Our research group studies how children might control a prosthetic hand. For each experiment we need a pair of child-size right hands that look and grip alike. One is closed by electric drives under our controller; the other is closed by the wearer bending the wrist, as the comparison. Both are worn on a forearm whose wrist and part of the palm remain. Students build and repair them in our workshop, and each pair is used for a few months of short indoor sessions. No medical approval is sought.

Our software runs on Uno R3 boards, so the powered hand must carry one (68.6 x 53.3 mm, standard holes and sockets) with both its sockets in reach. Pulling out the supply plug must stop the drives even while the USB lead is connected.

| Item | Target or limit |
|---|---|
| Volume | 10 pairs a year |
| Parts and material | €90 a pair |
| Mass of the pair, with controller and straps | 320 g at most |
| Powered hand, overall length without loose wires | 300 mm at most |
| Payload, held in all digits | 50 g (foam ball, empty cup) |
| Closing | thumb and index finger meet; the others curl 120° or more |
| Wearer's wrist | 30° each way; up to 2 N m without damage |
| Wearer's width | 36 mm from 20 mm before to 20 mm behind the wrist joint; 46 mm at 40 mm before it; 48 mm at 65 mm behind it |
| Supply | 9 V, 1.5 A adapter, 5.5 x 2.1 mm plug |
| Surroundings | dry, 10 to 35 °C |

## Design

**How many drives, and where they sit**

The wearer's own hand fills the palm, so the drives go on the forearm and pull cords. One tendon runs under both joints of a digit and closes it; an elastic over the joints opens it again. A motor in each finger would have to fit a digit about 11 mm wide, and would put its weight at the far end.

A nylon-geared SG90 micro servo is cheap, weighs 9 g and stalls at 0.18 N m. With the cords tied 11 mm out on its horn, it pulls 0.18 / 0.011 = 16 N. If one servo closes five digits, each tendon gets 3.3 N. On a 5 mm lever at the knuckle, with the pad 56 mm out, that is 0.3 N at the pad. Friction on pins and cords takes about a third, so five digits press with 1 N in all. At a friction of 0.35 that holds 35 g, and the brief asks for 50.

Five servos would hold it, but stalled they take 5 x 0.65 A x 5 V = 16 W, and the adapter gives 13.5 W. Two servos do it. One pulls thumb and index finger, the other the remaining three. The pads then press with about 0.5 N and 0.3 N, together 1.9 N, which holds 0.67 N against the payload's 0.5 N.

The servos stand on the gauntlet's two shoulders, leaning 33° and 39° outward, each glued in a pocket 2 mm deep. The tendons pass between them. The controller lies over the gauntlet's rear. Placed wholly behind the gauntlet it would bring the hand to 295 mm, right at the limit, and would overhang completely.

**One set of shapes for two hands**

The wrist-driven twin needs the same digits, and nearly the same palm and gauntlet. Its tendons are anchored on the forearm and cross the wrist about 20 mm above its axis, so bending the wrist down draws them. I give both gauntlets the same dovetail groove. It takes a tensioner block on one hand and the controller's sled on the other.

That leaves seventeen printed shapes at ten pairs a year. Moulds for them would cost far more than the €90 a pair allows, so they are all filament-printed, the proximal segments in nylon and the rest in PLA. PLA is stiff and cheap, and 35 °C is well below where it softens. PETG would stand more heat, which isn't needed here. Palm and gauntlet print arch up, with grooves and dovetail on top and walls of about 4 to 5 mm. Pins print lying, so that the layers run along their prongs.

**Joints that the cords can close**

Each hinge is a 5.4 mm tongue in a 6 mm slot, on a printed snap pin of 4.2 mm. Steel pins would be stronger, but need something to keep them in; a snap pin holds itself and is reprinted when it breaks. Only the twin's knuckles and thumb have steel, for the wearer's stronger pull: they turn on 4 mm pins, cut and grooved in the workshop, with a head on one side and a clip on the other. The head is pressed into the palm, so that the digit turns on the pin and not the pin in the palm; the clip keeps it in. The four fingers sit at 14 mm pitch. Two knuckle pins enter from opposite sides and carry two fingers each, so that changing one finger frees only one other.

Rims have 0.7 mm of room, more than the pins' play, so the joint bears on its pin. A grooved hub of 4.6 mm radius keeps the tendon's lever at 5 mm through the knuckle's whole swing. Closing both joints by 85° takes 7.5 mm of tendon at the knuckle (1.48 rad x 5.05 mm) and 7.3 mm at the middle joint, 14.8 mm in all.

A horn's last 105° could draw 2 x 11 x sin 52.5° = 17.5 mm at best. As the servos stand, they draw at least 15.2 mm. The tendons are hitched round a sleeve on an M2 screw through the horn's arm.

**The wrist: free on one hand, locked on the other**

The palm's ears lie outside the gauntlet's. An 8.4 mm sleeve on each wrist cap runs through both ears and carries the load; the pin only keeps the cap in. Each ear has a stop lug opposite its mate's, so that reaching a stop doesn't load the sleeve. Under 2 N m, four faces of 7 mm² on a 6 mm lever bear 12 MPa.

On the powered hand the servos' pull would tip the palm back, so its wrist is locked. An M3 screw on each side, in a brass insert in the palm, reaches into an eye on the gauntlet 13 mm from the axis. Under 2 N m each takes 2000 / (2 x 13) = 77 N. With the servos' 27 N on top, the PLA round the insert bears 30 MPa, of its 50 or so. Six turns out free the wrist for putting the hand on. The eyes and bores are drilled with 0.1 mm a side, which leaves 1.3° of play each way, or 0.45 mm of tendon.

On the twin, the wearer's hand presses on a 38 mm strap under the palm, centred 33 mm ahead of the wrist: 61 N at 2 N m, and up to about 100 N along a tightly drawn strap. Each half is sewn round a printed bar, so that no hole in the fabric takes the pull. Five M3 screws in the tensioner set the tendons one by one. An orange clip keeps the block from sliding out.

**Supply under the board**

Both servos stalled draw 1.3 A at 5 V. I keep that off the controller's regulator. From the jack's centre pin the current runs through a diode, a resettable fuse, a 5 V step-down module and a second fuse to an unused contact of the power header. These parts lie in a tray in the sled. The rail shares only ground with the logic, so USB can't feed it. After 2 s of gripping, the controller sends only every fourth pulse, to spare the blocked servos.

Servo leads and jumpers meet in three-way plugs, held by tape. That is cheap, but only colour keys them. A swapped pin can reverse a servo's supply, so keyed housings must replace the loose pins.

**Building and repair**

Fingertips are pinned to their proximal segments, and the digits to the palm; the twin's steel pins get their clips from below. The palm then slides over the gauntlet's ears, pins go out from inside and caps on from outside. The elastics are threaded and tied round the palm's bridge. Next come the tensioner and clip, or the sled, supply parts, board and servos. Tendons are tied last with the fingers open, on the powered hand with the wrist locked. Straps finish it. A broken digit comes off by pinching its pin's barbs, or by taking the clip off a steel pin and pushing the pin out, but its cords must be tied again.

**Check against the brief**

- Volume: met; no piece needs tooling.
- Cost: not costed. Printed PLA, hobby servos, shared shapes and snap pins serve it; the nylon segments and the twin's steel pins and clips add to it. The parts list must be priced against the €90 before release.
- Mass: 290 g estimated for the pair, with the nylon segments counted as solid; to be confirmed on the scales.
- Length: 132.5 mm ahead of the wrist and 138.6 mm behind it, 271 mm; met. Loose jumpers loop out further.
- Payload: to be tested. After 2 s the servos hold with only a quarter of their torque, so friction in joints and cords must keep the grip. Even then the sum leaves nothing spare, so the controller must send more of the pulses, as far as the servos' heat allows. A pinch by thumb and index finger alone holds only about 35 g.
- Closing: the outer servo draws 14.7 mm after the lock's play, 0.1 mm short of a full fist but well past 120°. On the twin the little finger is worst: a stroke that starts with the wrist raised 7° draws 11.7 mm, or 134°, and meets the target; from a level wrist it draws only 9.4 mm, or about 108°, and misses it. So the tendons of the twin's middle, ring and little fingers must be set taut with the wrist raised 7°; these fingers then stand slightly curled at level. That thumb and index finger meet depends on how the tendons are set, and is to be tested.
- Wrist travel: 30° each way, met on the twin, and missed on the powered hand while its wrist is locked for work. Bending it under load would take sheathed tendons, whose friction costs grip. Their path, and the grip that they leave, would have to be worked out; the model has none. So I ask the research group: may it stay locked?
- 2 N m without damage: not yet met in one case. If a single digit is blocked, it takes the whole tendon pull. With the wrist bent down, the tendon's lever shrinks to 17 mm, and the pull reaches 2000 / 17 = 118 N. With 11 N more from the pad, the knuckle's pin carries 129 N, half to each side: 64.5 N x 2.65 mm = 171 N mm. Under the middle or ring finger, a printed pin's two prongs, with a section modulus of 1.2 mm³, would take 140 MPa, well over the 50 or so that PLA bears, and bend for good; the thumb's thicker prongs would too. So the twin's knuckle and thumb pins are steel, with clips to keep them in: at 6.3 mm³ a knuckle pin takes 27 MPa. The middle joints keep their printed pins, which stand on edge to the pull and take about 50 MPa. That leaves no margin, even before the pad's push is added, so they must become steel too, which the model lacks; a blocked digit then has to be tested at 120 N. Nor should a child lean on one open finger, but one will, and PLA snaps to a sharp edge. The proximal segments are therefore printed in tough nylon, and a load test has to show that the finger bends instead.
- Wearer's width: 40 mm clear between the lock's eyes, 55 mm in the palm, 56 mm at the forearm, less a strap's thickness each side, against 36, 46 and 48 mm; met.
- Controller: two pegs enter its holes, and both sockets face the elbow; met.
- Supply: at stall the servos take 6.5 W, which is about 8 W at the jack, of 13.5 W. Pulling the plug cuts the servo rail; met.
- Surroundings: 35 °C is met indoors, as PLA softens at about 55 °C. How hot blocked servos and a tripped fuse make their printed seats is still to be measured. A hot car would soften the shells.
- Life: not shown; cords, pins and servos have to be cycled through a few months' grips.
- Look and grip alike: not yet. The twin's purple segments and caps must be printed cream. At 2 N m its tendons pull 100 N, the servos' 33 N; the grips have to be measured and matched.

I release neither hand to a child before the segments pass their test, nor the twin before its middle joints have steel pins and all its pins pass theirs.

design.py (build123d, millimetres) builds the pieces and their assembly, and ends with product, the parts list, where each made piece names the folder of its shop programs. Its other words: bodies: what moves as one, the first standing still; joins: how the copies of a body hold; joints: a tree, each at 0 in the pose drawn; flexible: thin and springy; stops: copies that meet at the end of a range; couples: gears, screws, belts and cables; cables: drawn only; order: each copy with the way it comes from, and how far; show: about six seconds of the product at work; prop: only held or worked on; bends: pressed aside as the other moves; yearly: how many are made in a year; spec: the ratings, loads, sizes and flows of such a product; drives: what moves each axis; tools: tool points with their payload. Part 1 of 3:

FILE: design.py
"""A child's printed prosthetic hand, twice: one closed by two micro servos, and one closed by the wearer's wrist."""
import math
from functools import cache

from build123d import *


# A hand's own frame: origin in the middle of the wrist axis, x toward the elbow, y toward the little finger, z out of the back.
GAP = 0.3  # between printed faces that pass each other
FIT = 0.2  # a side, round pins and slides
TOUCH = 0.05  # left at a stop
BED, BED_EDGE = -8, 0.6  # the flat underside of palm and gauntlet, and the chamfer of its edges, which lie on the skin

# Snap pins
PIN_D, PIN_THICK, PIN_PRONG = 4.2, 3.2, 1.35
THUMB_PIN_ROOT = 1.85  # the thumb's tendon lifts its pin onto the upper prong, so the prongs thicken toward their root
WRIST_PIN_D, WRIST_PIN_THICK, WRIST_PIN_PRONG = 5, 3.6, 1.5
HEAD_W, HEAD_LONG = 5.6, 1.2
WRIST_HEAD_W, WRIST_HEAD_LONG = 11.6, 1.6  # it spans the ear's bore
NECK_LONG = 1.7  # the barbs pass the joint's bore freely, and snap over two flat ledges in the last wall
BARB_OVER, BARB_LONG, BARB_LAND = 0.15, 1.2, 0.55
CATCH, THUMB_CATCH, WRIST_CATCH = 0.35, 0.45, 0.5  # how far each prong gives, and each barb holds; the thumb's ledges are printed aslant
ON_EDGE = Rot(0, 90, 0)  # the pins stand so that both prongs bear a knock on the open finger, and the tendon's pull at the middle joint
SPRINGS_BACK = 0.012  # the strain that PLA bears; it sets the prongs' length
LEAD_IN = 0.3

# The twin's knuckle and thumb pins are steel. Each has a head at one end and a clip at the other, which lies in the knuckles' window or in a notch of the thumb's fork
STEEL_PIN_D, STEEL_PIN_BORE, STEEL_PIN_HEAD = 4, 4.2, (6, 1)  # the palm's bores are drilled
PIN_CLIP = (6.3, 2.3, 1.94, 0.6)  # DIN 6799, size 2.3: outside, groove, mouth and thickness
PIN_TAIL, PIN_GROOVE = 1.6, (1.5, 0.8)  # how far a pin runs beyond the wall that its clip meets; and its groove's two sides, from its end

# Digits
PHALANX = 23  # knuckle to middle joint
JOINT_R = 6
FINGER_W, TONGUE_W = 11, 5.4
SLOT_W = TONGUE_W + 2 * GAP
RIM_GAP = 0.7  # round each joint's rim; more than the pin's play of 0.45, so that the cords draw the joint onto its pin
CLOSED = 85  # degrees at each joint; a digit then takes up 14.8 mm of tendon
SHOULDER = JOINT_R * math.tan(math.radians(CLOSED / 2)) + TOUCH  # the closing stops
CORD_Z, TUNNEL_D = 4.1, 1.6  # elastic over the pins, tendon under them
SHEAVE_R, KNUCKLE_SHEAVE_R = 3.4, 4.6  # the knuckle bears the larger moment, and gives both cords a lever of 5 mm
TENDON_OUT, TENDON_IN = 3.5, 7  # the tendon's tunnel ends so far short of the middle joint, and of the knuckle
STOP_TOP, STOP_LONG = 8.6, 4.5
RIDGE_TOP, WING = 7, 5
TIP_BEND, TIP_LONG, TIP_W = 21.5, 39.5, 7.5
PAD_AT, PAD_R = (-33, -8.6), 5.2
POCKET_W, POCKET_FROM, POCKET_TO, POCKET_FLOOR = 4.4, -10.5, -19.8, 1.8
BAR_X, BAR_W, BAR_H = -16, 2.6, 2

# Palm. Rows: x, half width, top, fullness of the arch, and the height at which it springs from the walls
PALM_ROWS = [(-68, 26.2, 6.4, 4, -4), (-64, 27.7, 10.6, 3.3, -4), (-58, 29.5, 15.3, 2.9, -4), (-50, 31.2, 19.3, 2.6, -4), (-40, 32.2, 21.8, 2.45, -3), (-30, 31.9, 22, 2.4, -2), (-19, 30.8, 20.4, 2.45, 1),
             (-9, 30.3, 19.8, 2.5, 3), (0, 30.3, 19.8, 2.5, 4), (10, 30.3, 19.8, 2.5, 4)]
PALM_ROOM = [(-59, 24.5, 9.5, 2.9, -4), (-50, 26.8, 14.8, 2.6, -4), (-40, 27.6, 17.6, 2.45, -3), (-30, 27.4, 17.8, 2.4, -2), (-19, 26.2, 16.2, 2.5, 1), (-9, 25.5, 15.7, 2.7, 4), (0, 25.5, 15.7, 2.7, 5),
             (12, 25.5, 15.7, 2.7, 5)]
PALM_REAR = -8.6
KNUCKLE_X, KNUCKLE_Z, KNUCKLE_W, FINGER_PITCH = -70, BED + JOINT_R, 54, 14
KNUCKLE_BAR, KNUCKLE_TOP, SLOT_BACK = 3.5, 9.4, 7.8
PIN_WINDOW = 3.6  # the knuckle pins' barbs catch in it, or their clips
THUMB_AT, THUMB_TILT, THUMB_DROOP, THUMB_FORK_W = (-33, -38.6, 0.8), 22, 5, 16.5
THUMB_FORK_BACK, THUMB_WEB_FROM, THUMB_WEB_W, THUMB_WEB_TOP = 13, 3, 5, 4  # a web blends the fork's front into the palm
GROOVE_W, GROOVE_DEEP = 4, 1.8
BRIDGE_FRONT, BRIDGE_HALF, BRIDGE_TOP, BRIDGE_EDGE = -18, 20, 22.3, 19.3
GUIDE_PITCH, GUIDE_D, GUIDE_MOUTH = 8, 2.6, 3.4
THUMB_WAY = [(-30.6, -27), (-31, -23.5), (-29.5, -20), (-24.5, -17.2)]
THUMB_BOSS_AT, THUMB_BOSS_LEAN, THUMB_BOSS = (-28.5, -22), 29, [(-3.5, 25, 12), (0.4, 19.5, 8), (1.7, 15, 4.4)]  # rows: height, length, width
PAD_HOLES, PAD_HOLE_D = [(-41, 0), (-19, -27.5), (-19, 27.5)], 1.6
STRAP_SCREW_X = {"servo": (-21.5, -17), "manual": (-44, -22)}  # from below into the rim, along the wall
STRAP_SCREW_D, STRAP_SCREW_LONG, STRAP_SCREW_HEAD = 2.2, 13, 4.2
STRAP_PILOT, STRAP_PILOT_DEEP = 1.7, 11  # blind, and deep enough for the screw when the strap is squeezed to half

# Wrist
EAR_R, PALM_EAR_IN, PALM_EAR_OUT = -BED, 25.5, 30.3
CUFF_EAR_IN, CUFF_EAR_OUT = 20.6, PALM_EAR_IN - GAP
OPENING_R, CUFF_OPENING = 5, (10, 8)  # where an ear sweeps up into its shell
CAP_D, CAP_H, CAP_EDGE = 15.5, 4, 3
JOURNAL_D = 8.4  # the cap's sleeve runs through both ears and bears the wrist's load; the pin only keeps it in
WRIST_SWING = 30
SERVO_WRIST = 2.8
# Each ear has a lug in a recess of the other, opposite each other, so that a stop puts no load on the journal.
# Four faces of 7 mm2 on a lever of 6 mm bear 12 MPa under the wearer's 2 N m, and 41 MPa if he leans on the knuckles with 100 N
STOP_HALF, STOP_DEEP = 25, 2.4

# The servo hand's wrist lock. On each side a black screw in the palm's wall, let into the strap's end, reaches into an eye on the gauntlet's ear; six turns out free the wrist, to put the hand on.
# On a lever of 13 mm each screw takes 27 N at the servos' stall (0.7 N m), and 77 N under the wearer's 2 N m: 13 MPa in the eye, and 22 MPa round the insert
LOCK_AT, LOCK_SEAT = (-12.5, -3.5), 30.2  # x and z in the palm; the face under the screw's head
LOCK_D, LOCK_PITCH, LOCK_LONG, LOCK_HEAD, LOCK_TURNS = 3, 0.5, 10, (5.7, 1.65), 6  # ISO 7380 M3 x 10
INSERT_D, INSERT_LONG = 4, 6
EYE_IN, EYE_OUT, EYE_ROOT, EYE_SLOPE = 20, CUFF_EAR_OUT - STOP_DEEP, 1, 27  # the eye passes inside the palm's lug
LOCK_FIT = 0.1  # a side, in the eye and in both ears' bores, which are drilled: the locked wrist has 1.3 degrees of play each way, or 0.45 mm of tendon

# Gauntlet
CUFF_ROWS = [(-10, CUFF_EAR_OUT, 16.2, 2.4, 4), (0, CUFF_EAR_OUT, 16.2, 2.4, 4), (8, CUFF_EAR_OUT, 16.2, 2.4, 3), (20, 26.2, 16.2, 2.35, 0), (40, 29.2, 16.2, 2.35, -3), (65, 32, 16.2, 2.35, -5), (90, 32.8, 16.2, 2.35, -5)]
CUFF_ROOM = [(-12, CUFF_EAR_IN, 12.6, 2.8, 5), (0, CUFF_EAR_IN, 12.6, 2.8, 5), (8, 20.8, 12.6, 2.7, 4), (20, 22.2, 12.6, 2.5, 0), (40, 25.4, 12.6, 2.35, -3), (65, 28.2, 12.6, 2.35, -5), (92, 29, 12.6, 2.35, -5)]
CUFF_FRONT, CUFF_REAR, CUFF_TAIL = 14, 77.5, 88
DECK_TOP, DECK_HALF, DECK_NOSE = 18, 13, 18.5
DOVETAIL_FROM, DOVETAIL_HALF, DOVETAIL_DEEP, DOVETAIL_UNDER = 28.3, 9, 3, 1.6
STRAP_SLOTS, STRAP_SLOT_W, LIP = [(15, 72, 3.8), (15, 72, -2.6)], 2.5, 0.4  # from, to, height

# Tensioner
BLOCK = (28, 32.4, 8)  # wide enough for two beads between the channels
BLOCK_FROM, BLOCK_BACK = DOVETAIL_FROM + FIT, 3
BLOCK_SEAMS, BLOCK_SEAM = (-11.5, -9.5), (0.5, 0.2)  # two fine lines along its top: y; width and depth
TENSIONER_Z = DECK_TOP + FIT + BLOCK[2] / 2
TENSIONER_PITCH, TENSIONER_SIDE, TENSIONER_LONG = 6.3, 5, 33
TENSIONER_FRONT = {"thumb": 7, "index": 7.5, "middle": 7.5, "ring": 16, "little": 11}
EYE_AT, EYE = 3.6, (3.2, 1.8)
SET_SCREW_D, SET_PITCH, SET_SCREW_LONG, SET_SCREW_HEAD, SET_PILOT, SET_PILOT_DEEP = 3, 0.5, 25, 5.5, 2.6, 23  # M3; it cuts its thread, so that the pin's 1 mm walls aren't spread, and turns stiffly in it
CLIP_FROM, CLIP_BAR, CLIP_W, PRONG_W = BLOCK_FROM + BLOCK[0] + FIT, 2.6, 24.5, 1.1
# A barb follows the dovetail's flank, so that its prong gives only CLIP_BARB (1% strain, 3.4 N). It leads in at 20 degrees and out at 35: 5.5 N pushes the clip in, and 9 N pulls it out
CLIP_BARB, CLIP_BARB_H, CLIP_LAND, CLIP_RAMP_IN, CLIP_RAMP_OUT = 0.5, 1.2, 0.5, 20, 35
CLIP_CREST = CLIP_FROM + (CLIP_BARB + FIT + LEAD_IN) / math.tan(math.radians(CLIP_RAMP_IN))
CLIP_CATCH = CLIP_CREST + CLIP_LAND + CLIP_BARB / math.tan(math.radians(CLIP_RAMP_OUT))
FIN_FROM, FIN_W, FIN_TOP = 62, 5, 19.3  # the clip's grip, under the middle screw's head and its driver

# SG90 servos: origin under the output shaft
SERVO = (22.5, 11.8, 22.5)
SERVO_TAB_Z, SERVO_TAB_T, SERVO_OVER_TABS, SERVO_HOLES = 15.9, 2.5, 32, 27.6
SERVO_MID = (SERVO[1] - SERVO[0]) / 2
TOWER_TOP, SPLINE_D, SPLINE_FROM, SPLINE_TO = 26.5, 4.8, 23, 29.6
HORN_FROM, HORN_TOP, HORN_T, HORN_HUB, HORN_REACH, TIE_R = 27, 31.4, 1.7, 7, 13.5, 11
# The tie screw goes through its arm, and a nut clamps sleeve, washer and arm with 130 N (15 MPa). The hitch lies low on the sleeve, and slides round it.
# The worst stall, 29 N, bears on the arm's hole with 9 MPa and on its faces with 6 more
TIE_SCREW_D, TIE_SCREW_LONG, TIE_HOLE = 2, 8, 2.1
TIE_SLEEVE, TIE_WASHER, TIE_NUT = (3, 2.2, 4), (5, 2.2, 0.3), (4, 1.6)  # outside, bore and height; across flats and height
TIE_FOOT = HORN_TOP + TIE_WASHER[2]
SERVO_AT = {"inner": (54, -21, 33), "outer": (60, 23, -39)}  # x, y and lean; inner: on the thumb's side
SEAT_WALL, SEAT_DEEP, SEAT_FOOT = 1.2, 2, 4  # the pocket in which each case stands
HORN_ANGLE, HORN_TURNS = {"inner": 135, "outer": 230}, {"inner": -1, "outer": 1}
SERVO_SWEEP, SERVO_END = 180, 105  # each horn is set on its spline so that the sweep ends here, with over 15 mm of tendon drawn
SERVO_PULL = {"inner": 68, "outer": 100}  # the turn at which thumb and index finger meet, and that which shuts the other three

# Arduino Uno R3: origin at the corner by the power jack, on top of the board
UNO = (68.6, 53.3, 1.6)
UNO_HOLES, UNO_HOLE_D = [(14, 2.5), (15.2, 50.8), (66, 7.6), (66, 35.6)], 3.2
UNO_X, HEADER_PITCH, HEADER_H = 132.3, 2.54, 8.5
POWER_AT, ANALOG_AT, LOW_DIGITAL_AT, HIGH_DIGITAL_AT = (27.94, 2.54), (50.8, 2.54), (45.72, 50.8), (18.8, 50.8)
PROCESSOR_AT, PROGRAMMING_AT, TAIL_LONG = (46.4, 16.4), (64.9, 27.9), 1.8
TAIL_ROWS = [(*POWER_AT, 8), (*ANALOG_AT, 6), (*LOW_DIGITAL_AT, 8), (*HIGH_DIGITAL_AT, 10), *[(PROCESSOR_AT[0] - 6.5 * HEADER_PITCH, PROCESSOR_AT[1] + k * HEADER_PITCH, 14) for k in (-1.5, 1.5)],
             *[(PROGRAMMING_AT[0] - HEADER_PITCH / 2, PROGRAMMING_AT[1] + k * HEADER_PITCH, 2) for k in (-1, 0, 1)]]  # soldered ends under the board: the first, and how many
JACK_AT, JACK_LUGS = (-1.8, 7.6), [(11.9, 7.6, 0), (5.9, 7.6, 0), (8.9, 2.9, 90)]  # the centre pin's lug first
SPARE, GND = 0, (5, 6)  # contacts of the power header; the board leaves the first one unconnected
SLED_FROM, SLED_TO, SLED_TOP = 58, 121.5, 22.4
SLED_ARM_W, PEG_HOLES = 7, (UNO_HOLES[0], UNO_HOLES[3])  # under the board

# The servos' supply lies in a tray in the sled, which the controller covers; places are in the gauntlet's frame
TRAY_FROM, TRAY_WALL, TRAY_FLOOR, TRAY_NOTCH = 82.5, 1.6, 16.4, (108.5, 10)  # the wires' notch: x and length
REGULATOR, REGULATOR_PADS = (22, 17, 1.2), (18.6, 13.4)  # input toward +x, plus toward +y
FUSE, FUSE_PITCH, FUSE_RIB = (12.2, 7.4, 3), 5.1, (7, 1, 0.8)  # a fuse is hot once it has tripped, and lies on two ribs, clear of the floor; it resets itself
DIODE, DIODE_SEAT = (3.6, 7.6), 0.4
LEG_D, LEG_LONG = 0.6, 2
REGULATOR_AT = Pos(94.5, -5.7, TRAY_FLOOR)
DIODE_AT = Pos(112, 7.8, TRAY_FLOOR + DIODE[0] / 2 - DIODE_SEAT) * Rot(0, 0, -90)
FUSE_AT = {name: Pos(x, y, TRAY_FLOOR + FUSE_RIB[2] + FUSE[2] / 2) * Rot(0, 0, turn) for name, (x, y, turn) in {"input": (110, -1.6, 90), "output": (87, 8.6, 180)}.items()}

STRAP_W, STRAP_T = 19, 1.2
FOREARM_STRAPS = (17.5, 45.5)
# The strap under each palm is in two halves, hook and loop, which are drawn tight over each other. A bar and two screws clamp each half under its rim
PALM_STRAP_FROM, PALM_STRAP_W, PALM_STRAP_TOP, PALM_STRAP_LAP = -24.5, 15, 0, 4  # the outer half ends so far short of the middle
STRAP_BAR_IN, STRAP_BAR_OUT = {"servo": 2.2, "manual": 3.2}, 2.3  # to each side of the rim's middle
STRAP_BAR_T, STRAP_BAR_EDGE = 2, 0.4
# The wearer's 2 N m are 61 N on the drive strap, and 75 N along it (103 N if it is drawn up to a sag of 4). Each half is sewn in a loop round its bar, so that no hole takes the pull.
DRIVE_STRAP_FROM, DRIVE_STRAP_W, DRIVE_STRAP_SAG = -52, 38, 6
CARTON, CARTON_FROM, CARTON_TOP, CARD = (160, 35, 26), -16, 4.8, 0.6
ROLL_W, ROLL_TURNS = 50, 5
FRONT_ROLL, REAR_ROLL = (4, 19, -28.9), (57, 57, -36.3)  # where each begins, where it fills the arch, and its underside
ROLL_SEAM, SEAM_W = ((81, 18), (104, -23)), 1  # the slanting edge of the rear roll's last turn

# Cords and wires
TENDON_D, ELASTIC_D, JUMPER_D, LEAD_D = 0.9, 1, 1.4, 1.1
SLACK = {"servo thumb": 1.7, "manual thumb": 4.1, "manual index": 3}
PINCH_STRETCH = 1  # the wrist-driven pads meet 3 degrees before the wrist's stop; the rest stretches their tendons, and presses them together
KNOT_OFF = 1.5  # a knot's middle from its bar, in cord diameters
WRAP_LONG, WRAP_BORE, WRAP_T = 20, (4.4, 2.4), 0.5
WRAP_SLANT, WRAP_SEAM = 20, (0.3, 0.1)
PLUG, SPLICE_LONG = (14, 7.8, 2.6), 30

FINGERS = ("index", "middle", "ring", "little")
DIGITS = ("thumb", *FINGERS)
FINGER_Y = {name: (k - 1.5) * FINGER_PITCH for k, name in enumerate(FINGERS)}
GUIDE_Y = {name: (k - 2) * GUIDE_PITCH for k, name in enumerate(DIGITS)}
TENSIONER_Y = {name: (k - 2) * TENSIONER_PITCH for k, name in enumerate(DIGITS)}
PULLED_BY = {"thumb": "inner", "index": "inner", "middle": "outer", "ring": "outer", "little": "outer"}
BELOW = (Align.CENTER, Align.CENTER, Align.MAX)
ABOVE = (Align.CENTER, Align.CENTER, Align.MIN)


def flexed(angle):
    """A turn that closes a joint."""
    return Rot(0, -angle, 0)


ROOTS = {"thumb": Pos(THUMB_AT) * Rot(0, THUMB_TILT, 0) * Rot(0, 0, 90) * flexed(THUMB_DROOP), **{name: Pos(KNUCKLE_X, y, KNUCKLE_Z) for name, y in FINGER_Y.items()}}
KNUCKLE_PIN_LONG = (KNUCKLE_W - PIN_WINDOW) / 2 + BARB_LONG + GAP
FINGER_PIN_AT = Pos(0, -FINGER_W / 2, 0) * ON_EDGE
THUMB_PIN_AT = Pos(0, THUMB_FORK_W / 2, 0) * Rot(0, 0, 180) * ON_EDGE
WRIST_PIN_LONG = PALM_EAR_OUT + FIT + CAP_H - CUFF_EAR_IN
JOURNAL_LONG = WRIST_PIN_LONG - CAP_H - WRIST_HEAD_LONG - FIT


# ---------------------------------------------------------------- arched shells

def station(rows, x):
    """A shell's row at x, on a smooth curve through the given rows that never overshoots them."""
    k = max(i for i in range(len(rows) - 1) if i == 0 or rows[i][0] <= x)
    step = rows[k + 1][0] - rows[k][0]
    t = (x - rows[k][0]) / step

    def slope(i, c):
        p, q = ((rows[j + 1][c] - rows[j][c]) / (rows[j + 1][0] - rows[j][0]) for j in (max(i - 1, 0), min(i, len(rows) - 2)))
        return step * 2 * p * q / (p + q) if p * q > 0 else 0

    return [(1 + 2 * t) * (1 - t) ** 2 * rows[k][c] + t * (1 - t) ** 2 * slope(k, c) + t * t * (3 - 2 * t) * rows[k + 1][c] + t * t * (t - 1) * slope(k + 1, c) for c in (1, 2, 3, 4)]


def crown(rows, x, y):
    """Height of a shell's surface over x, y."""
    half, top, n, spring = station(rows, x)
    return spring + (top - spring) * (1 - abs(y / half) ** n) ** (1 / n)


def flank(rows, x, z):
    """Half width of a shell at x, z."""
    half, top, n, spring = station(rows, x)
    return half * (1 - (max(z - spring, 0) / (top - spring)) ** n) ** (1 / n)


def arch(x, half, top, n, spring, foot):
    """A shell's section at x: two upright walls from z = foot, and the arch over them. The outside is chamfered at the bed; a room, which reaches below it, flares."""
    points = []
    for k in range(17):
        c, s = math.cos(k * math.pi / 16), abs(math.sin(k * math.pi / 16))
        r = (abs(c) ** n + s ** n) ** (-1 / n)
        points.append(Vector(x, half * r * c, spring + (top - spring) * r * s))
    rise = Vector(0, 0, (top - spring) * math.pi / 16)
    curve = Edge.make_spline(points, [rise, -rise], parameters=list(range(17)), scale=False)
    toe = half + (BED + BED_EDGE - foot) * (1 if foot < BED else -1)
    walls = Wire.make_polygon([points[-1], (x, -half, BED + BED_EDGE), (x, -toe, foot), (x, toe, foot), (x, half, BED + BED_EDGE), points[0]], close=False)
    return Face(Wire([curve, *walls.edges()]))


def arches(rows, foot, count):
    """Evenly spaced sections from the first row to the last."""
    xs = [rows[0][0] + (rows[-1][0] - rows[0][0]) * k / (count - 1) for k in range(count)]
    return [arch(x, *station(rows, x), foot) for x in xs]


SEATS = {name: Pos(x, y, crown(CUFF_ROWS, x + SERVO[1] / 2, y) + FIT) * Rot(lean, 0, 0) for name, (x, y, lean) in SERVO_AT.items()}


def groove_floor(name):
    """The floor of a digit's groove over the back of the palm, from its knuckle to the bridge."""
    end = (BRIDGE_FRONT, GUIDE_Y[name])
    if name == "thumb":
        plan = [*THUMB_WAY, end]
    else:
        start = (KNUCKLE_X + SLOT_BACK, FINGER_Y[name])
        plan = [tuple(a + (b - a) * k / 7 for a, b in zip(start, end)) for k in range(8)]
    return [Vector(x, y, crown(PALM_ROWS, x, y) - GROOVE_DEEP) for x, y in plan]


def guide_z(name):
    """Height of a digit's hole through the bridge."""
    return groove_floor(name)[-1].Z + GUIDE_D / 2 - FIT


# ---------------------------------------------------------------- shared sketches and cutters

def side_plane(y):
    """Sketch x along x and sketch y along z, at y; its normal is -y."""
    return Plane.XZ.offset(-y)


def pin_hole(length, d=PIN_D, thick=PIN_THICK, head=True, catch=CATCH, flats=True):
    """The room for a snap pin along +y: a recess for its head, the bore with its lead-in, two ledges for its barbs, and a recess in which they are pinched to take it out.
    flats: the bore follows the pin's flats, and bears on them."""
    bore, seat, mouth = d / 2 + FIT, length - BARB_LONG - GAP, HEAD_LONG if head else 0
    recess = (HEAD_W + 2 * FIT, thick + 2 * FIT)
    with BuildPart(mode=Mode.PRIVATE) as hole:
        with BuildSketch():
            Polygon((0, mouth - GAP), (bore + LEAD_IN + GAP, mouth - GAP), (bore, mouth + LEAD_IN), (bore, length + GAP), (0, length + GAP), align=None)
        revolve(axis=Axis.Y)
        if flats:
            Box(2 * d, 3 * length, recess[1], mode=Mode.INTERSECT)
        if head:
            with BuildSketch(side_plane(HEAD_LONG)):
                Rectangle(*recess)
            extrude(amount=HEAD_LONG + 1)
        if catch:
            with BuildSketch(side_plane(seat)):
                with GridLocations(2 * (d / 2 + BARB_OVER - catch + 1), 0, 2, 1):
                    Rectangle(2, d)
            extrude(amount=NECK_LONG - 2 * GAP, mode=Mode.SUBTRACT)
            with BuildSketch(side_plane(seat)):
                Rectangle(*recess) if head else Circle(bore + FIT)
            extrude(amount=seat - length - GAP)
    return hole.part


def steel_pin_hole(length):
    """The room for a steel pin along +y: a recess into which its head is pressed, and the bore."""
    bore, head = STEEL_PIN_BORE / 2, STEEL_PIN_HEAD[0] / 2
    with BuildPart(mode=Mode.PRIVATE) as hole:
        with BuildSketch():
            Polygon((0, -1), (head, -1), (head, STEEL_PIN_HEAD[1]), (bore, STEEL_PIN_HEAD[1]), (bore, length), (0, length), align=None)
        revolve(axis=Axis.Y)
    return hole.part


def dovetail(x, less=0.0, wider=0.0):
    """The dovetail's section at x, smaller by less all round, and with each flank moved out by wider."""
    floor = DECK_TOP - DOVETAIL_DEEP + less
    neck = DOVETAIL_HALF - less + wider
    wide = neck + DOVETAIL_UNDER
    with BuildSketch(Plane.YZ.offset(x), mode=Mode.PRIVATE) as section:
        side = [(wide, floor), (wide, DECK_TOP - DOVETAIL_DEEP + 0.8 - less / 2), (neck, DECK_TOP - 0.4 - less / 2), (neck, DECK_TOP + FIT)]
        Polygon(*side, *[(-y, z) for y, z in side[::-1]], align=None)
    return section.sketch


def knuckle_block(width, back, shoulder):
    """Round lugs about the y axis, and over them the bar that stops a digit when it is open."""
    with BuildPart(mode=Mode.PRIVATE) as block:
        with BuildSketch(Plane.XZ) as side:
            Circle(JOINT_R)
            Polygon((0, -JOINT_R), (back, -JOINT_R), (back, KNUCKLE_TOP), (0, KNUCKLE_TOP), align=None)
            fillet(side.vertices().group_by(Axis.Y)[-1], 1)
        extrude(amount=width / 2, both=True)
        with BuildSketch(Plane.YZ) as section:
            with Locations((0, KNUCKLE_TOP)):
                Rectangle(width, 4 * JOINT_R, align=(Align.CENTER, Align.MAX))
            fillet(section.vertices().group_by(Axis.Y)[-1], shoulder)
        extrude(amount=back, both=True, mode=Mode.INTERSECT)
    return block.part


def knuckle_slot():
    """The room for a tongue, and the shaft behind the bar in which its cords rise."""
    with BuildPart(mode=Mode.PRIVATE) as slot:
        with BuildSketch(Plane.XZ):
            Polygon((-9, -14), (SLOT_BACK, -14), (SLOT_BACK, 16), (KNUCKLE_BAR, 16), (KNUCKLE_BAR, JOINT_R + RIM_GAP), (-9, JOINT_R + RIM_GAP), align=None)
        extrude(amount=SLOT_W / 2, both=True)
        fillet(slot.edges().filter_by(Axis.Z).filter_by_position(Axis.X, 0, SLOT_BACK + 1), 1.5)
    return slot.part


def sector(r, half, way):
    """Corners of a sector about the origin, half degrees to each side of +x (way 1) or -x (way -1)."""
    return [(0, 0), *[(way * r * math.cos(math.radians(half * k / 2)), way * r * math.sin(math.radians(half * k / 2))) for k in range(-2, 3)]]


def wrist_stop(face, toward, way):
    """For an ear's face at y, whose mate lies toward +y or -y: its lug on one side of the axis, and the recess for its mate's lug on the other."""
    with BuildPart(mode=Mode.PRIVATE) as lug:
        with BuildSketch(side_plane(face - toward)):
            Polygon(*sector(EAR_R - FIT, STOP_HALF, way), align=None)
            Circle(JOURNAL_D / 2 + FIT + TOUCH, mode=Mode.SUBTRACT)
        extrude(amount=-toward * (1 + STOP_DEEP))
    with BuildPart(mode=Mode.PRIVATE) as room:
        with BuildSketch(side_plane(face + toward)):
            Polygon(*sector(EAR_R + 2, WRIST_SWING + STOP_HALF + 0.4, -way), align=None)
        extrude(amount=toward * (1 + STOP_DEEP))
    return lug.part, room.part


def rim_middle(x):
    """Half way across the underside of the palm's wall."""
    return (flank(PALM_ROWS, x, BED) + flank(PALM_ROOM, x, BED)) / 2


def wrist_bore(length, locked):
    """An ear's bore for the cap's journal."""
    return pin_hole(length, JOURNAL_D - 2 * (FIT - LOCK_FIT) if locked else JOURNAL_D, head=False, catch=None, flats=False)


def lock_place(side):
    """In the palm: under a lock screw's head, with z pointing out of the wall."""
    return Pos(LOCK_AT[0], side * LOCK_SEAT, LOCK_AT[1]) * Rot(-90 * side, 0, 0)


EYE_X, _, EYE_Z = (flexed(SERVO_WRIST) * lock_place(1)).position


def lock_eye(side):
    """In the gauntlet: it reaches forward from an ear, inside the palm, to where the lock screw stands."""
    with BuildPart(mode=Mode.PRIVATE) as eye:
        with BuildSketch(side_plane(side * EYE_OUT)):
            with BuildLine():
                nose = JernArc((EYE_X, BED), (-1, 0), EYE_Z - BED, EYE_SLOPE - 180)
                back = PolarLine(nose @ 1, EYE_ROOT - (nose @ 1).X, EYE_SLOPE, length_mode=LengthMode.HORIZONTAL)
                Polyline(back @ 1, (EYE_ROOT, BED), nose @ 0)
            make_face()
        extrude(amount=side * (EYE_OUT - EYE_IN))
        chamfer(eye.faces().sort_by(Axis.Y)[0 if side > 0 else -1].edges(), LIP)  # it lies on the skin
        with Locations(Pos(EYE_X, side * EYE_OUT, EYE_Z) * Rot(-90 * side, 0, 0)):
            CounterSinkHole(LOCK_D / 2 + LOCK_FIT, LOCK_D / 2 + LOCK_FIT + LEAD_IN, EYE_OUT - EYE_IN + 1, 90)
    return eye.part


# ---------------------------------------------------------------- printed pieces

def palm_shell(strap_screws, locked):
    with BuildPart() as palm:
        loft(arches(PALM_ROWS, BED, 14))
        for name in FINGERS:  # grooves, fanned from the knuckles to the bridge
            floor = groove_floor(name)
            for p in (floor[0] + (floor[0] - floor[1]) * 0.4, *floor, floor[-1] + (floor[-1] - floor[-2]) * 0.2):
                with BuildSketch(Plane(p + Vector(0, 0, GROOVE_W / 2), (0, 0, 1), (1, 0, 0))):
                    Circle(GROOVE_W / 2)
            loft(mode=Mode.SUBTRACT)
        with BuildPart() as bridge:  # it guides the tendons, and the elastics are tied round it
            with BuildSketch(Plane.YZ.offset(BRIDGE_FRONT)):
                with BuildLine():
                    rise = [(BRIDGE_HALF + 6.5, 10.5), (BRIDGE_HALF + 3, 16), (BRIDGE_HALF, BRIDGE_EDGE), (BRIDGE_HALF / 2, BRIDGE_TOP - 0.6)]
                    band = Spline(*rise, (0, BRIDGE_TOP), *[(-y, z) for y, z in rise[::-1]])
                    Line(band @ 0, band @ 1)
                make_face()
            extrude(amount=-BRIDGE_FRONT - 1)
            fillet(bridge.faces().sort_by(Axis.X)[0].edges().sort_by(Axis.Z)[-1], 1.2)
        x, y = THUMB_BOSS_AT  # the hump under which the thumb's cords turn
        for height, length, width in THUMB_BOSS:
            with BuildSketch(Plane(Pos(x, y, crown(PALM_ROWS, x, y)) * Rot(THUMB_BOSS_LEAN, 0, 0)).offset(height)):
                SlotOverall(length, width)
        loft()
        with BuildSketch(Plane.XZ):  # the wrist opening leaves two ears
            with BuildLine():
                ear = ThreePointArc((0, BED), (EAR_R, 0), (0, EAR_R))
                sweep_up = JernArc((PALM_REAR + OPENING_R, EAR_R), (-1, 0), OPENING_R, -90)
                Line(ear @ 1, sweep_up @ 0)
                Polyline(sweep_up @ 1, (PALM_REAR, 30), (20, 30), (20, BED - 2), (0, BED - 2), ear @ 0)
            make_face()
        extrude(amount=40, both=True, mode=Mode.SUBTRACT)
        with Locations((KNUCKLE_X, 0, KNUCKLE_Z)):
            add(knuckle_block(KNUCKLE_W, 6.5, 3))
        with Locations(ROOTS["thumb"]):
            add(knuckle_block(THUMB_FORK_W, THUMB_FORK_BACK, 2.5))
        for x, wider, top in ((THUMB_WEB_FROM, -GAP, KNUCKLE_TOP - 1), (THUMB_FORK_BACK, THUMB_WEB_W, THUMB_WEB_TOP)):
            with BuildSketch(Plane(ROOTS["thumb"] * Plane.YZ.offset(x).location)):
                with Locations((THUMB_FORK_W / 2 + wider, top)):
                    RectangleRounded(THUMB_FORK_W / 2 + wider, top + JOINT_R - GAP, 2, align=(Align.MAX, Align.MAX))
        loft()
        loft(arches(PALM_ROOM, BED - 1, 13), mode=Mode.SUBTRACT)

        for side in (-1, 1):
            lug, recess = wrist_stop(side * PALM_EAR_IN, -side, -1)
            add(recess, mode=Mode.SUBTRACT)
            with Locations(Pos(0, side * PALM_EAR_OUT, 0) * Rot(0, 0, 90 + 90 * side)):
                add(wrist_bore(PALM_EAR_OUT - PALM_EAR_IN, locked), mode=Mode.SUBTRACT)
            add(lug)
            with Locations(Pos(KNUCKLE_X, -side * KNUCKLE_W / 2, KNUCKLE_Z) * Rot(0, 0, 90 - 90 * side) * ON_EDGE):
                add(pin_hole(KNUCKLE_PIN_LONG) if locked else steel_pin_hole(KNUCKLE_W / 2), mode=Mode.SUBTRACT)
            if locked:  # a boss inside the wall for the lock screw's insert, and a flat for its head
                with BuildSketch(side_plane(side * (EYE_OUT + GAP))) as boss:
                    with Locations((LOCK_AT[0], BED)):
                        Rectangle(2 * INSERT_D, LOCK_AT[1] + INSERT_D - BED, align=(Align.CENTER, Align.MIN))
                    fillet(boss.vertices().group_by(Axis.Y)[-1], INSERT_D - 0.5)
                extrude(amount=-side * (rim_middle(LOCK_AT[0]) - EYE_OUT - GAP))
                with Locations(lock_place(side)):
                    Cylinder(LOCK_HEAD[0] / 2 + FIT, LOCK_HEAD[1], align=ABOVE, mode=Mode.SUBTRACT)
                    Cylinder(INSERT_D / 2, LOCK_SEAT - EYE_OUT, align=BELOW, mode=Mode.SUBTRACT)
            with Locations(*[(x, side * rim_middle(x), BED) for x in strap_screws]):  # pilots for the strap's screws
                Cylinder(STRAP_PILOT / 2, STRAP_PILOT_DEEP, align=ABOVE, mode=Mode.SUBTRACT)

        with Locations(*ROOTS.values()):
            add(knuckle_slot(), mode=Mode.SUBTRACT)
        with Locations((KNUCKLE_X, 0, KNUCKLE_Z + 3.4)):
            Box(7.4, PIN_WINDOW, 12, align=BELOW, mode=Mode.SUBTRACT)
        with Locations(ROOTS["thumb"] * THUMB_PIN_AT):
            add(pin_hole(THUMB_FORK_W, catch=THUMB_CATCH) if locked else steel_pin_hole(THUMB_FORK_W + 1), mode=Mode.SUBTRACT)
        if not locked:  # a notch, open below, for the clip of the thumb's steel pin
            with Locations(ROOTS["thumb"] * Pos(0, -THUMB_FORK_W / 2, 3.4)):
                Box(7.4, 2 * PIN_TAIL, 12, align=BELOW, mode=Mode.SUBTRACT)
        with BuildLine() as way:
            Spline(*thumb_way())
        with BuildSketch(Plane(way.line @ 0, z_dir=way.line % 0)):
            Circle(GUIDE_D / 2 + GAP)
        sweep(path=way.line, mode=Mode.SUBTRACT)
        with BuildSketch(Plane.YZ.offset(BRIDGE_FRONT - 1)):
            with Locations(*[(GUIDE_Y[name], guide_z(name)) for name in DIGITS]):
                Circle(GUIDE_D / 2)
        extrude(amount=PALM_REAR - BRIDGE_FRONT + 2, mode=Mode.SUBTRACT)
        with Locations(Plane.YZ.offset(PALM_REAR)):  # the tendons leave over a chamfer
            with Locations(*[(GUIDE_Y[name], guide_z(name)) for name in DIGITS]):
                Cone(GUIDE_D / 2 - FIT, GUIDE_MOUTH / 2, 1.5, align=BELOW, mode=Mode.SUBTRACT)
        with Locations(*[(x, y, crown(PALM_ROWS, x, y) + 3) for x, y in PAD_HOLES]):
            Cylinder(PAD_HOLE_D / 2, 8, align=BELOW, mode=Mode.SUBTRACT)
    return palm.part


@cache
def make_palm():
    return palm_shell(STRAP_SCREW_X["manual"], locked=False)


@cache
def make_servo_palm():
    return palm_shell(STRAP_SCREW_X["servo"], locked=True)


def thumb_way():
    """The middle of the thumb's channel, from behind its knuckle bar to the bridge."""
    floor = groove_floor("thumb")
    start = (ROOTS["thumb"] * Pos(SLOT_BACK - 1.9, 0, JOINT_R + 1.5)).position
    return [start, *(p + Vector(0, 0, 1) for p in floor[1:-1]), Vector(BRIDGE_FRONT + 0.5, GUIDE_Y["thumb"], guide_z("thumb"))]


def gauntlet(seats, locked):
    with BuildPart() as cuff:
        loft(arches(CUFF_ROWS, BED, 13))
        decks = []
        for z, spread in ((DECK_TOP - 6.5, 7.5), (DECK_TOP - 2, 2.6), (DECK_TOP, 0)):  # the raised deck, with its round nose
            with BuildSketch(Plane.XY.offset(z), mode=Mode.PRIVATE) as deck:
                with BuildLine():
                    half, x = DECK_HALF + spread, DECK_NOSE + DECK_HALF + 3
                    nose = EllipticalCenterArc((x, 0), x - DECK_NOSE + spread * 0.6, half, start_angle=90, arc_size=180)
                    Polyline(nose @ 1, (CUFF_TAIL, -half), (CUFF_TAIL, half), nose @ 0)
                make_face()
            decks.append(deck.sketch)
        loft(decks)
        for seat in seats:  # a pocket locates each servo, and takes its glue in shear
            with BuildSketch(Plane(seat * Pos(SERVO_MID, 0, SEAT_DEEP))):
                RectangleRounded(SERVO[0] + 2 * (FIT + SEAT_WALL), SERVO[1] + 2 * (FIT + SEAT_WALL), SEAT_WALL)
            extrude(amount=-SEAT_DEEP - SEAT_FOOT)
            for z, play in ((0, FIT), (SEAT_DEEP - LEAD_IN, FIT), (SEAT_DEEP + LEAD_IN, FIT + 2 * LEAD_IN)):
                with BuildSketch(Plane(seat * Pos(SERVO_MID, 0, z))):
                    Rectangle(SERVO[0] + 2 * play, SERVO[1] + 2 * play)
            loft(ruled=True, mode=Mode.SUBTRACT)
        loft(arches(CUFF_ROOM, BED - 1, 13), mode=Mode.SUBTRACT)
        with BuildSketch(Plane.XZ):  # the wrist opening leaves two ears; the rear edge sweeps back
            with BuildLine():
                ear = ThreePointArc((0, BED), (-EAR_R, 0), (0, EAR_R))
                front = EllipticalCenterArc((CUFF_FRONT - CUFF_OPENING[0], EAR_R + CUFF_OPENING[1]), *CUFF_OPENING, start_angle=-90, arc_size=90)
                Line(ear @ 1, front @ 0)
                Polyline(front @ 1, (CUFF_FRONT, 30), (-20, 30), (-20, BED - 2), (0, BED - 2), ear @ 0)
            make_face()
            with BuildLine():
                rear = Spline((CUFF_REAR, DECK_TOP - DOVETAIL_DEEP), (CUFF_REAR + 3, 6), (CUFF_TAIL - 1, BED + 4.5), (CUFF_TAIL, BED + 2), (CUFF_TAIL - 2, BED - 0.3), tangents=((0, -1), (-1, -0.5)))
                Polyline(rear @ 1, (CUFF_TAIL + 10, BED - 2), (CUFF_TAIL + 10, 30), (CUFF_REAR, 30), rear @ 0)
            make_face()
        extrude(amount=40, both=True, mode=Mode.SUBTRACT)
        inside = min(cuff.faces(), key=lambda face: face.distance_to((CUFF_REAR / 2, 0, CUFF_ROOM[0][2] - 1)))
        chamfer([e for e in inside.edges() if e.center().Z > EAR_R - 1], LIP)  # the arch's edges lie on the forearm

        for side in (-1, 1):
            lug, recess = wrist_stop(side * CUFF_EAR_OUT, side, 1)
            add(recess, mode=Mode.SUBTRACT)
            if locked:
                add(lock_eye(side))
            with Locations(Pos(0, side * CUFF_EAR_OUT, 0) * Rot(0, 0, 90 + 90 * side)):
                add(wrist_bore(CUFF_EAR_OUT - CUFF_EAR_IN + 1, locked), mode=Mode.SUBTRACT)
            add(lug)
            with Locations((0, side * CUFF_EAR_IN, 0)):  # the pin's head lies sunk across the bore
                Box(WRIST_PIN_THICK + 2 * FIT, 2 * WRIST_HEAD_LONG, WRIST_HEAD_W + 2 * FIT, mode=Mode.SUBTRACT)
        with BuildSketch(Plane.XZ):
            for x0, x1, z in STRAP_SLOTS:
                with Locations(((x0 + x1) / 2, z)):
                    SlotOverall(x1 - x0, STRAP_SLOT_W)
        extrude(amount=40, both=True, mode=Mode.SUBTRACT)
        x0, x1, z = STRAP_SLOTS[0]
        for side in (-1, 1):  # the upper slot's outer lip would be sharp, and is cut back
            for k in range(6):
                x = x0 + (x1 - x0) * k / 5
                with BuildSketch(Plane.YZ.offset(x)):
                    with Locations((side * (flank(CUFF_ROWS, x, z + STRAP_SLOT_W / 2) + 1 - LIP), z + STRAP_SLOT_W / 2)):
                        Rectangle(2, STRAP_SLOT_W)
            loft(mode=Mode.SUBTRACT)
        extrude(dovetail(DOVETAIL_FROM), amount=CUFF_TAIL - DOVETAIL_FROM, mode=Mode.SUBTRACT)
        with Locations((CLIP_CATCH + TOUCH, 0, DECK_TOP - DOVETAIL_DEEP)):  # notches for the clip's barbs
            Box(CLIP_CATCH - CLIP_FROM, 2 * (DOVETAIL_HALF + DOVETAIL_UNDER + CLIP_BARB + FIT), CLIP_BARB_H + 3 * FIT, align=(Align.MAX, Align.CENTER, Align.MIN), mode=Mode.SUBTRACT)
    return cuff.part


@cache
def make_gauntlet():
    return gauntlet([], locked=False)


@cache
def make_servo_gauntlet():
    return gauntlet(SEATS.values(), locked=True)


@cache
def make_proximal():
    """Origin on the knuckle's axis; the middle joint lies at x = -PHALANX."""
    clear, ridge = JOINT_R + RIM_GAP, WING + TOUCH - PHALANX
    with BuildPart() as proximal:
        with BuildSketch(Plane.XZ):
            with BuildLine():
                back = ThreePointArc((-clear, RIDGE_TOP), (-PHALANX / 2 - 1, JOINT_R + GAP), (ridge, RIDGE_TOP))
                Polyline(back @ 1, (ridge, 0), (JOINT_R + GAP - PHALANX, 0), (SHOULDER - PHALANX, -JOINT_R), (-SHOULDER, -JOINT_R), (-JOINT_R - GAP, 0), (-clear, 0), back @ 0)
            make_face()
            with Locations((-PHALANX, 0), (0, 0)):
                Circle(clear, mode=Mode.SUBTRACT)
        extrude(amount=FINGER_W / 2, both=True)
        with BuildSketch(Plane.YZ) as section:
            with Locations((0, -JOINT_R)):
                Rectangle(FINGER_W, JOINT_R + RIDGE_TOP + 0.2, align=(Align.CENTER, Align.MIN))
            fillet(section.vertices().group_by(Axis.Y)[-1], 3.8)
            chamfer(section.vertices().group_by(Axis.Y)[0], 0.8)
        extrude(amount=-PHALANX, mode=Mode.INTERSECT)
        with BuildPart() as tongues:
            with BuildSketch(Plane.XZ):
                with Locations((-PHALANX / 2, 0)):
                    SlotCenterToCenter(PHALANX, 2 * JOINT_R)
            extrude(amount=TONGUE_W / 2, both=True)
            chamfer(tongues.edges().filter_by(Axis.Y, reverse=True), LEAD_IN)
        with BuildPart() as stop:  # the block that meets the knuckle bar
            with BuildSketch(Plane.XZ) as side:
                Polygon((-TOUCH, 5), (-TOUCH, STOP_TOP), (-STOP_LONG, STOP_TOP), (-2.6 * STOP_LONG, 5.6), (-2.6 * STOP_LONG, 5), align=None)
                fillet(side.vertices().group_by(Axis.Y)[-1].sort_by(Axis.X)[0], 5)
            extrude(amount=TONGUE_W / 2, both=True)
            fillet([e for e in stop.edges() if abs(e.center().Y) > 1 and e.center().Z > 7], 0.5)
        with Locations(Pos(0, -TONGUE_W / 2, 0), Pos(-PHALANX, -TONGUE_W / 2, 0)):
            add(pin_hole(TONGUE_W, head=False, catch=None, flats=False), mode=Mode.SUBTRACT)
        with BuildSketch(Plane.YZ.offset(-TENDON_IN + 1)):  # the tendon's tunnel
            with Locations((0, -CORD_Z)):
                Circle(TUNNEL_D / 2)
        extrude(amount=-PHALANX, mode=Mode.SUBTRACT)
        low, high = Vector(-PHALANX, 0, CORD_Z), Vector(0, 0, KNUCKLE_SHEAVE_R + TUNNEL_D / 2 + TOUCH)
        with BuildSketch(Plane((low + high) / 2, z_dir=high - low)):  # the elastic's rises to the knuckle's sheave
            Circle(TUNNEL_D / 2)
        extrude(amount=PHALANX / 2 + JOINT_R, both=True, mode=Mode.SUBTRACT)
        with BuildSketch(Plane.XZ):  # a slot round each hub makes it a sheave: the cords keep their lever, and pass under the knuckle bar
            Rectangle(2 * JOINT_R, 3 * JOINT_R, align=(Align.MIN, Align.CENTER))
            with Locations((-TENDON_IN, TUNNEL_D / 2 + TOUCH - CORD_Z)):
                Rectangle(2 * JOINT_R, JOINT_R, align=(Align.MIN, Align.MAX))
            with Locations((-PHALANX, CORD_Z)):
                Rectangle(2 * JOINT_R, 2 * JOINT_R, align=(Align.MAX, Align.MAX))
            with Locations((TENDON_OUT - PHALANX, -CORD_Z)):
                Rectangle(2 * JOINT_R, JOINT_R, align=(Align.MAX, Align.MAX))
            Circle(KNUCKLE_SHEAVE_R, mode=Mode.SUBTRACT)
            with Locations((-PHALANX, 0)):
                Circle(SHEAVE_R, mode=Mode.SUBTRACT)
        extrude(amount=TUNNEL_D / 2 + TOUCH, both=True, mode=Mode.SUBTRACT)
    return proximal.part


@cache
def make_fingertip():
    """Origin on the middle joint's axis."""
    with BuildPart() as tip:
        with BuildSketch(Plane.XZ) as side:
            with BuildLine():
                nose = (-TIP_LONG, -9.2)
                crook = Spline(nose, (PAD_AT[0] - 3.5, PAD_AT[1] - PAD_R + 1), (PAD_AT[0] + 1, PAD_AT[1] - PAD_R), (-26.5, -9.6), (-TIP_BEND + 3, -JOINT_R), tangents=((0, -1), (1, 0)))
                heel = math.sqrt(JOINT_R ** 2 - WING ** 2)
                fork = ThreePointArc((0, -JOINT_R), (JOINT_R, 0), (WING, heel))
                Line(crook @ 1, fork @ 0)
                Polyline(fork @ 1, (WING, JOINT_R), (-TIP_BEND, JOINT_R), (-TIP_LONG, -7.7), nose)
            make_face()
            fillet([v for v in side.vertices() if abs(v.X + TIP_BEND) < 0.1], 8)
            fillet([v for v in side.vertices() if abs(v.Y + 7.7) < 0.1], 2.5)
        extrude(amount=FINGER_W, both=True)
        with BuildSketch(Plane.XY.offset(JOINT_R + 1)):  # it narrows toward the end
            with BuildLine():
                edge = Spline((JOINT_R + 1, FINGER_W / 2), (-8, FINGER_W / 2 - 0.05), (-TIP_BEND, FINGER_W / 2 - 0.6), (-TIP_LONG - 1, TIP_W / 2), tangents=((-1, 0), (-1, -0.08)))
                Polyline(edge @ 1, (-TIP_LONG - 1, 0), (JOINT_R + 1, 0), edge @ 0)
            make_face()
            mirror(about=Plane.XZ)
        extrude(amount=-TIP_LONG, mode=Mode.INTERSECT)
        rim = [e for e in tip.edges() if abs(e.center().Y) > 1 and not (e.center().X > WING - 0.1 and e.center().Z > heel)]
        fillet(rim, 1)

        with BuildSketch(Plane.XY.offset(JOINT_R)):  # the fork's slot, with a notch for the elastic
            half, end = SLOT_W / 2, -JOINT_R - RIM_GAP
            Polygon((JOINT_R + 1, half), (end, half), (end - 2, 0.9), (end - 2, -0.9), (end, -half), (JOINT_R + 1, -half), align=None)
        extrude(amount=-3 * JOINT_R, mode=Mode.SUBTRACT)
        for way, start in ((1, POCKET_FROM), (-1, -JOINT_R)):  # a pocket with a tie bar on top, and one underneath
            with BuildSketch(Plane.XZ):
                with Locations(((start + POCKET_TO) / 2, way * (POCKET_FLOOR + 4))):
                    Rectangle(start - POCKET_TO, 8)
                with Locations((BAR_X, way * (JOINT_R - BAR_H / 2))):
                    Rectangle(BAR_W, BAR_H, mode=Mode.SUBTRACT)
            extrude(amount=POCKET_W / 2, both=True, mode=Mode.SUBTRACT)
        with Locations(Pos(POCKET_FROM, 0, CORD_Z - 0.4) * Rot(0, 90, 0)):
            Cylinder(TUNNEL_D / 2, 6, mode=Mode.SUBTRACT)
        with Locations(FINGER_PIN_AT):
            add(pin_hole(FINGER_W), mode=Mode.SUBTRACT)
    return tip.part


def snap_pin(length, d=PIN_D, thick=PIN_THICK, prong=PIN_PRONG, catch=CATCH, head_w=HEAD_W, head_long=HEAD_LONG, root=None):
    """Along +y from the head's outer face, flat on two sides so that it prints lying. root: the prongs' thickness at the slit's end, if they taper."""
    r, neck, seat, root = d / 2, d / 2 + BARB_OVER - catch - FIT, length - BARB_LONG, root or prong
    slit = BARB_LONG + math.sqrt(1.5 * root * catch / SPRINGS_BACK)
    with BuildPart() as pin:
        with BuildSketch():
            Polygon((0, head_long), (r, head_long), (r, seat), (r + BARB_OVER, seat), (r + BARB_OVER, seat + BARB_LAND), (neck, length), (0, length), align=None)
        revolve(axis=Axis.Y)
        Box(2 * d, 3 * length, thick, mode=Mode.INTERSECT)
        Box(head_w, head_long, thick, align=(Align.CENTER, Align.MIN, Align.CENTER))
        with BuildSketch():
            end = length - slit + r - root
            Polygon((r - root, end), (r - prong, length), (prong - r, length), (root - r, end), align=None)
            with Locations((0, end)):
                Circle(r - root)
            with Locations(*[(side * (neck + 1), seat - NECK_LONG / 2) for side in (-1, 1)]):
                Rectangle(2, NECK_LONG)
        extrude(amount=thick, both=True, mode=Mode.SUBTRACT)
    return pin.part


def make_finger_pin():
    return snap_pin(FINGER_W)


def make_knuckle_pin():
    return snap_pin(KNUCKLE_PIN_LONG)


def make_thumb_pin():
    return snap_pin(THUMB_FORK_W, catch=THUMB_CATCH, root=THUMB_PIN_ROOT)


def make_wrist_pin():
    return snap_pin(WRIST_PIN_LONG, WRIST_PIN_D, WRIST_PIN_THICK, WRIST_PIN_PRONG, WRIST_CATCH, WRIST_HEAD_W, WRIST_HEAD_LONG)

def make_wrist_cap():
    """Along +z from the face that bears on the palm's ear; its journal points to -z. The dome ends at 45 degrees, where it stands on the bed."""
    with BuildPart() as cap:
        with BuildSketch(Plane.XZ):
            with BuildLine():
                dome = JernArc((CAP_D / 2, CAP_H - CAP_EDGE), (0, 1), CAP_EDGE, 45)
                top = PolarLine(dome @ 1, CAP_H - (dome @ 1).Y, 135, length_mode=LengthMode.VERTICAL)
                r = JOURNAL_D / 2
                Polyline(top @ 1, (0, CAP_H), (0, -JOURNAL_LONG), (r - LEAD_IN, -JOURNAL_LONG), (r, LEAD_IN - JOURNAL_LONG), (r, 0), (CAP_D / 2, 0), dome @ 0)
            make_face()
        revolve(axis=Axis.Z)
        with Locations(Pos(0, 0, -JOURNAL_LONG) * Rot(90, 0, 0)):
            add(pin_hole(JOURNAL_LONG + CAP_H, WRIST_PIN_D, WRIST_PIN_THICK, head=False, catch=WRIST_CATCH), mode=Mode.SUBTRACT)
    return cap.part


def make_tensioner_block():
    """In the gauntlet's frame."""
    channel, back = TENSIONER_SIDE + 2 * FIT, BLOCK_FROM + BLOCK[0]
    with BuildPart() as block:
        with BuildSketch(Plane.YZ.offset(BLOCK_FROM)):
            with Locations((0, TENSIONER_Z)):
                RectangleRounded(BLOCK[1], BLOCK[2], 1.4)
            with Locations(*[(y, TENSIONER_Z + BLOCK[2] / 2) for y in BLOCK_SEAMS]):
                Rectangle(*BLOCK_SEAM, align=(Align.CENTER, Align.MAX), mode=Mode.SUBTRACT)
        extrude(amount=BLOCK[0])
        extrude(dovetail(BLOCK_FROM, FIT), amount=BLOCK[0])
        with BuildSketch(Plane.YZ.offset(BLOCK_FROM)):
            with Locations(*[(y, TENSIONER_Z) for y in TENSIONER_Y.values()]):
                Rectangle(channel, channel)
        extrude(amount=BLOCK[0] - BLOCK_BACK, mode=Mode.SUBTRACT)
        with Locations(Plane.YZ.offset(back)):
            with Locations(*[(y, TENSIONER_Z) for y in TENSIONER_Y.values()]):
                CounterSinkHole(SET_SCREW_D / 2 + FIT, SET_SCREW_HEAD / 2 - 0.2, BLOCK_BACK + 1, 90)
    return block.part


def make_tensioner_pin():
    """Along +x from the end with the tendon's eye."""
    with BuildPart() as pin:
        Box(TENSIONER_LONG, TENSIONER_SIDE, TENSIONER_SIDE, align=(Align.MIN, Align.CENTER, Align.CENTER))
        chamfer(pin.edges(), LEAD_IN)
        with Locations((EYE_AT, 0, 0)):
            Box(*EYE, TENSIONER_SIDE, mode=Mode.SUBTRACT)
        with Locations(Plane.YZ.offset(TENSIONER_LONG)):
            Hole(SET_PILOT / 2, SET_PILOT_DEEP)
    return pin.part


def make_retention_clip():
    """In the gauntlet's frame."""
    floor, bar = DECK_TOP - DOVETAIL_DEEP + FIT, CUFF_REAR + FIT
    inside, proud = DOVETAIL_HALF - FIT - PRONG_W, CLIP_BARB + FIT
    with BuildPart() as clip:
        ramps = ((CLIP_FROM, -LEAD_IN), (CLIP_CREST, proud), (CLIP_CREST + CLIP_LAND, proud), (CLIP_CREST + CLIP_LAND + (proud + LEAD_IN) / math.tan(math.radians(CLIP_RAMP_OUT)), -LEAD_IN))
        loft([dovetail(x, FIT, wider) for x, wider in ramps], ruled=True)  # the barbs
        split(bisect_by=Plane.XY.offset(floor + CLIP_BARB_H), keep=Keep.BOTTOM)
        loft([dovetail(x, FIT, wider) for x, wider in ((CLIP_FROM, -LEAD_IN), (CLIP_FROM + LEAD_IN, 0), (bar, 0))], ruled=True)
        with BuildSketch(Plane.XY.offset(floor)):  # two slits leave a springy prong on each side
            with Locations(*[(CLIP_FROM, side * (inside + FIN_W / 2) / 2) for side in (-1, 1)]):
                SlotOverall(2 * (bar - CLIP_FROM - 0.6), inside - FIN_W / 2)
        extrude(amount=2 * DOVETAIL_DEEP, mode=Mode.SUBTRACT)
        with BuildSketch(Plane.XY.offset(floor)):
            with Locations((bar + CLIP_BAR / 2, 0)):
                RectangleRounded(CLIP_BAR, CLIP_W, 0.8)
        extrude(amount=DOVETAIL_DEEP)
        with Locations((FIN_FROM + FIN_W / 2, 0, floor)):
            Box(2 * (FIN_FROM + FIN_W - CLIP_FROM), 2 * inside - 1, 2 * DOVETAIL_DEEP, align=(Align.MAX, Align.CENTER, Align.MIN), mode=Mode.SUBTRACT)
        with BuildPart() as fin:
            with BuildSketch(Plane.XY.offset(floor)):
                with Locations(((FIN_FROM + bar + 1) / 2, 0)):
                    SlotOverall(bar + 1 - FIN_FROM, FIN_W)
            extrude(amount=FIN_TOP - floor)
            fillet(fin.edges().group_by(Axis.Z)[-1], 2)
    return clip.part


def over_the_gauntlet(x, y):
    """Where a point of the controller lies in the gauntlet's frame."""
    return UNO_X - x, UNO[1] / 2 - y


def make_board_sled():
    """In the gauntlet's frame: it takes the tensioner's place in the dovetail, and the controller is glued on it, over two pegs."""
    base, floor, shoulder = DECK_TOP + FIT, DECK_TOP - DOVETAIL_DEEP, CUFF_REAR + TOUCH
    with BuildPart() as sled:
        with BuildSketch(Plane.XY.offset(base)):
            with Locations((SLED_TO, 0)):
                Rectangle(SLED_TO - SLED_FROM, BLOCK[1], align=(Align.MAX, Align.CENTER))
                Rectangle(SLED_ARM_W, UNO[1] / 2, align=(Align.MAX, Align.MIN))  # an arm out to the hole by the power jack
        extrude(amount=SLED_TOP - base)
        fillet(sled.edges().filter_by(Axis.Z).group_by(Axis.X)[0], 1.5)
        chamfer(sled.faces().sort_by(Axis.Z)[-1].edges(), 0.5)
        with BuildSketch(Plane.XY.offset(SLED_TOP)):  # grooves for the soldered ends and the supply wires, so that the board lies flat
            for x, y, count in TAIL_ROWS:
                with Locations(over_the_gauntlet(x + (count - 1) * HEADER_PITCH / 2, y)):
                    Rectangle((count - 1) * HEADER_PITCH + 2.6, 2.6)
            with Locations(over_the_gauntlet(*JACK_LUGS[0][:2])):
                Rectangle(2 * SLED_ARM_W, 3.6)
            with Locations((TRAY_NOTCH[0], BLOCK[1] / 2)):
                Rectangle(TRAY_NOTCH[1], 3 * TRAY_WALL)
        extrude(amount=-TAIL_LONG - 2 * FIT, mode=Mode.SUBTRACT)
        with Locations(*[(*over_the_gauntlet(*hole), SLED_TOP) for hole in PEG_HOLES]):
            Cylinder(UNO_HOLE_D / 2 - FIT, UNO[2], align=ABOVE)
        chamfer(sled.edges().group_by(Axis.Z)[-1], LEAD_IN)
        loft([dovetail(x, FIT / 2, wider) for x, wider in ((SLED_FROM, -LEAD_IN), (SLED_FROM + LEAD_IN, 0), (shoulder, 0))], ruled=True)
        with BuildSketch(Plane.YZ.offset(shoulder)) as keel:  # a keel stiffens the overhang, and stops the sled against the gauntlet's rear edge
            with Locations((0, floor)):
                Rectangle(BLOCK[1], base - floor, align=(Align.CENTER, Align.MIN))
            chamfer(keel.vertices().group_by(Axis.Y)[0], 0.8)
        extrude(amount=SLED_TO - shoulder)
        with BuildSketch(Plane.XZ):  # the tray; its front wall leans, to be printed without support
            back = SLED_TO - SLED_ARM_W
            Polygon((TRAY_FROM, TRAY_FLOOR), (back, TRAY_FLOOR), (back, SLED_TOP), (TRAY_FROM - SLED_TOP + TRAY_FLOOR, SLED_TOP), align=None)
        extrude(amount=BLOCK[1] / 2 - TRAY_WALL, both=True, mode=Mode.SUBTRACT)
        with Locations(*[(place * Pos(-FUSE[0] / 2, 0, -FUSE[2] / 2)).position for place in FUSE_AT.values()]):  # ribs for the fuses, and a seat for the diode
            with GridLocations(0, FUSE_PITCH, 1, 2):
                Box(*FUSE_RIB, align=BELOW)
        with Locations(DIODE_AT * Rot(0, 90, 0)):
            Cylinder(DIODE[0] / 2 + TOUCH, DIODE[1] + 2 * FIT, mode=Mode.SUBTRACT)
    return sled.part


def strap_bar(name, start, length):
    """In the palm's plan, on the little finger's side, about z = 0; turned over, it serves the thumb's side."""
    xs = [start + length * k / 4 for k in range(5)]
    with BuildPart() as bar:
        with BuildSketch():
            with BuildLine():
                inside, outside = (Spline(*[(x, rim_middle(x) + aside) for x in xs]) for aside in (-STRAP_BAR_IN[name], STRAP_BAR_OUT))
                Line(inside @ 0, outside @ 0)
                Line(inside @ 1, outside @ 1)
            make_face()
        extrude(amount=STRAP_BAR_T / 2, both=True)
        chamfer(bar.edges().filter_by(GeomType.LINE, reverse=True), STRAP_BAR_EDGE)  # the strap bends over these edges
        with Locations(*[(x, rim_middle(x)) for x in STRAP_SCREW_X[name]]):
            Hole(STRAP_SCREW_D / 2 + FIT / 2)
    return bar.part


def make_palm_strap_bar():
    return strap_bar("servo", PALM_STRAP_FROM, PALM_STRAP_W)


def make_drive_strap_bar():
    return strap_bar("manual", DRIVE_STRAP_FROM, DRIVE_STRAP_W)
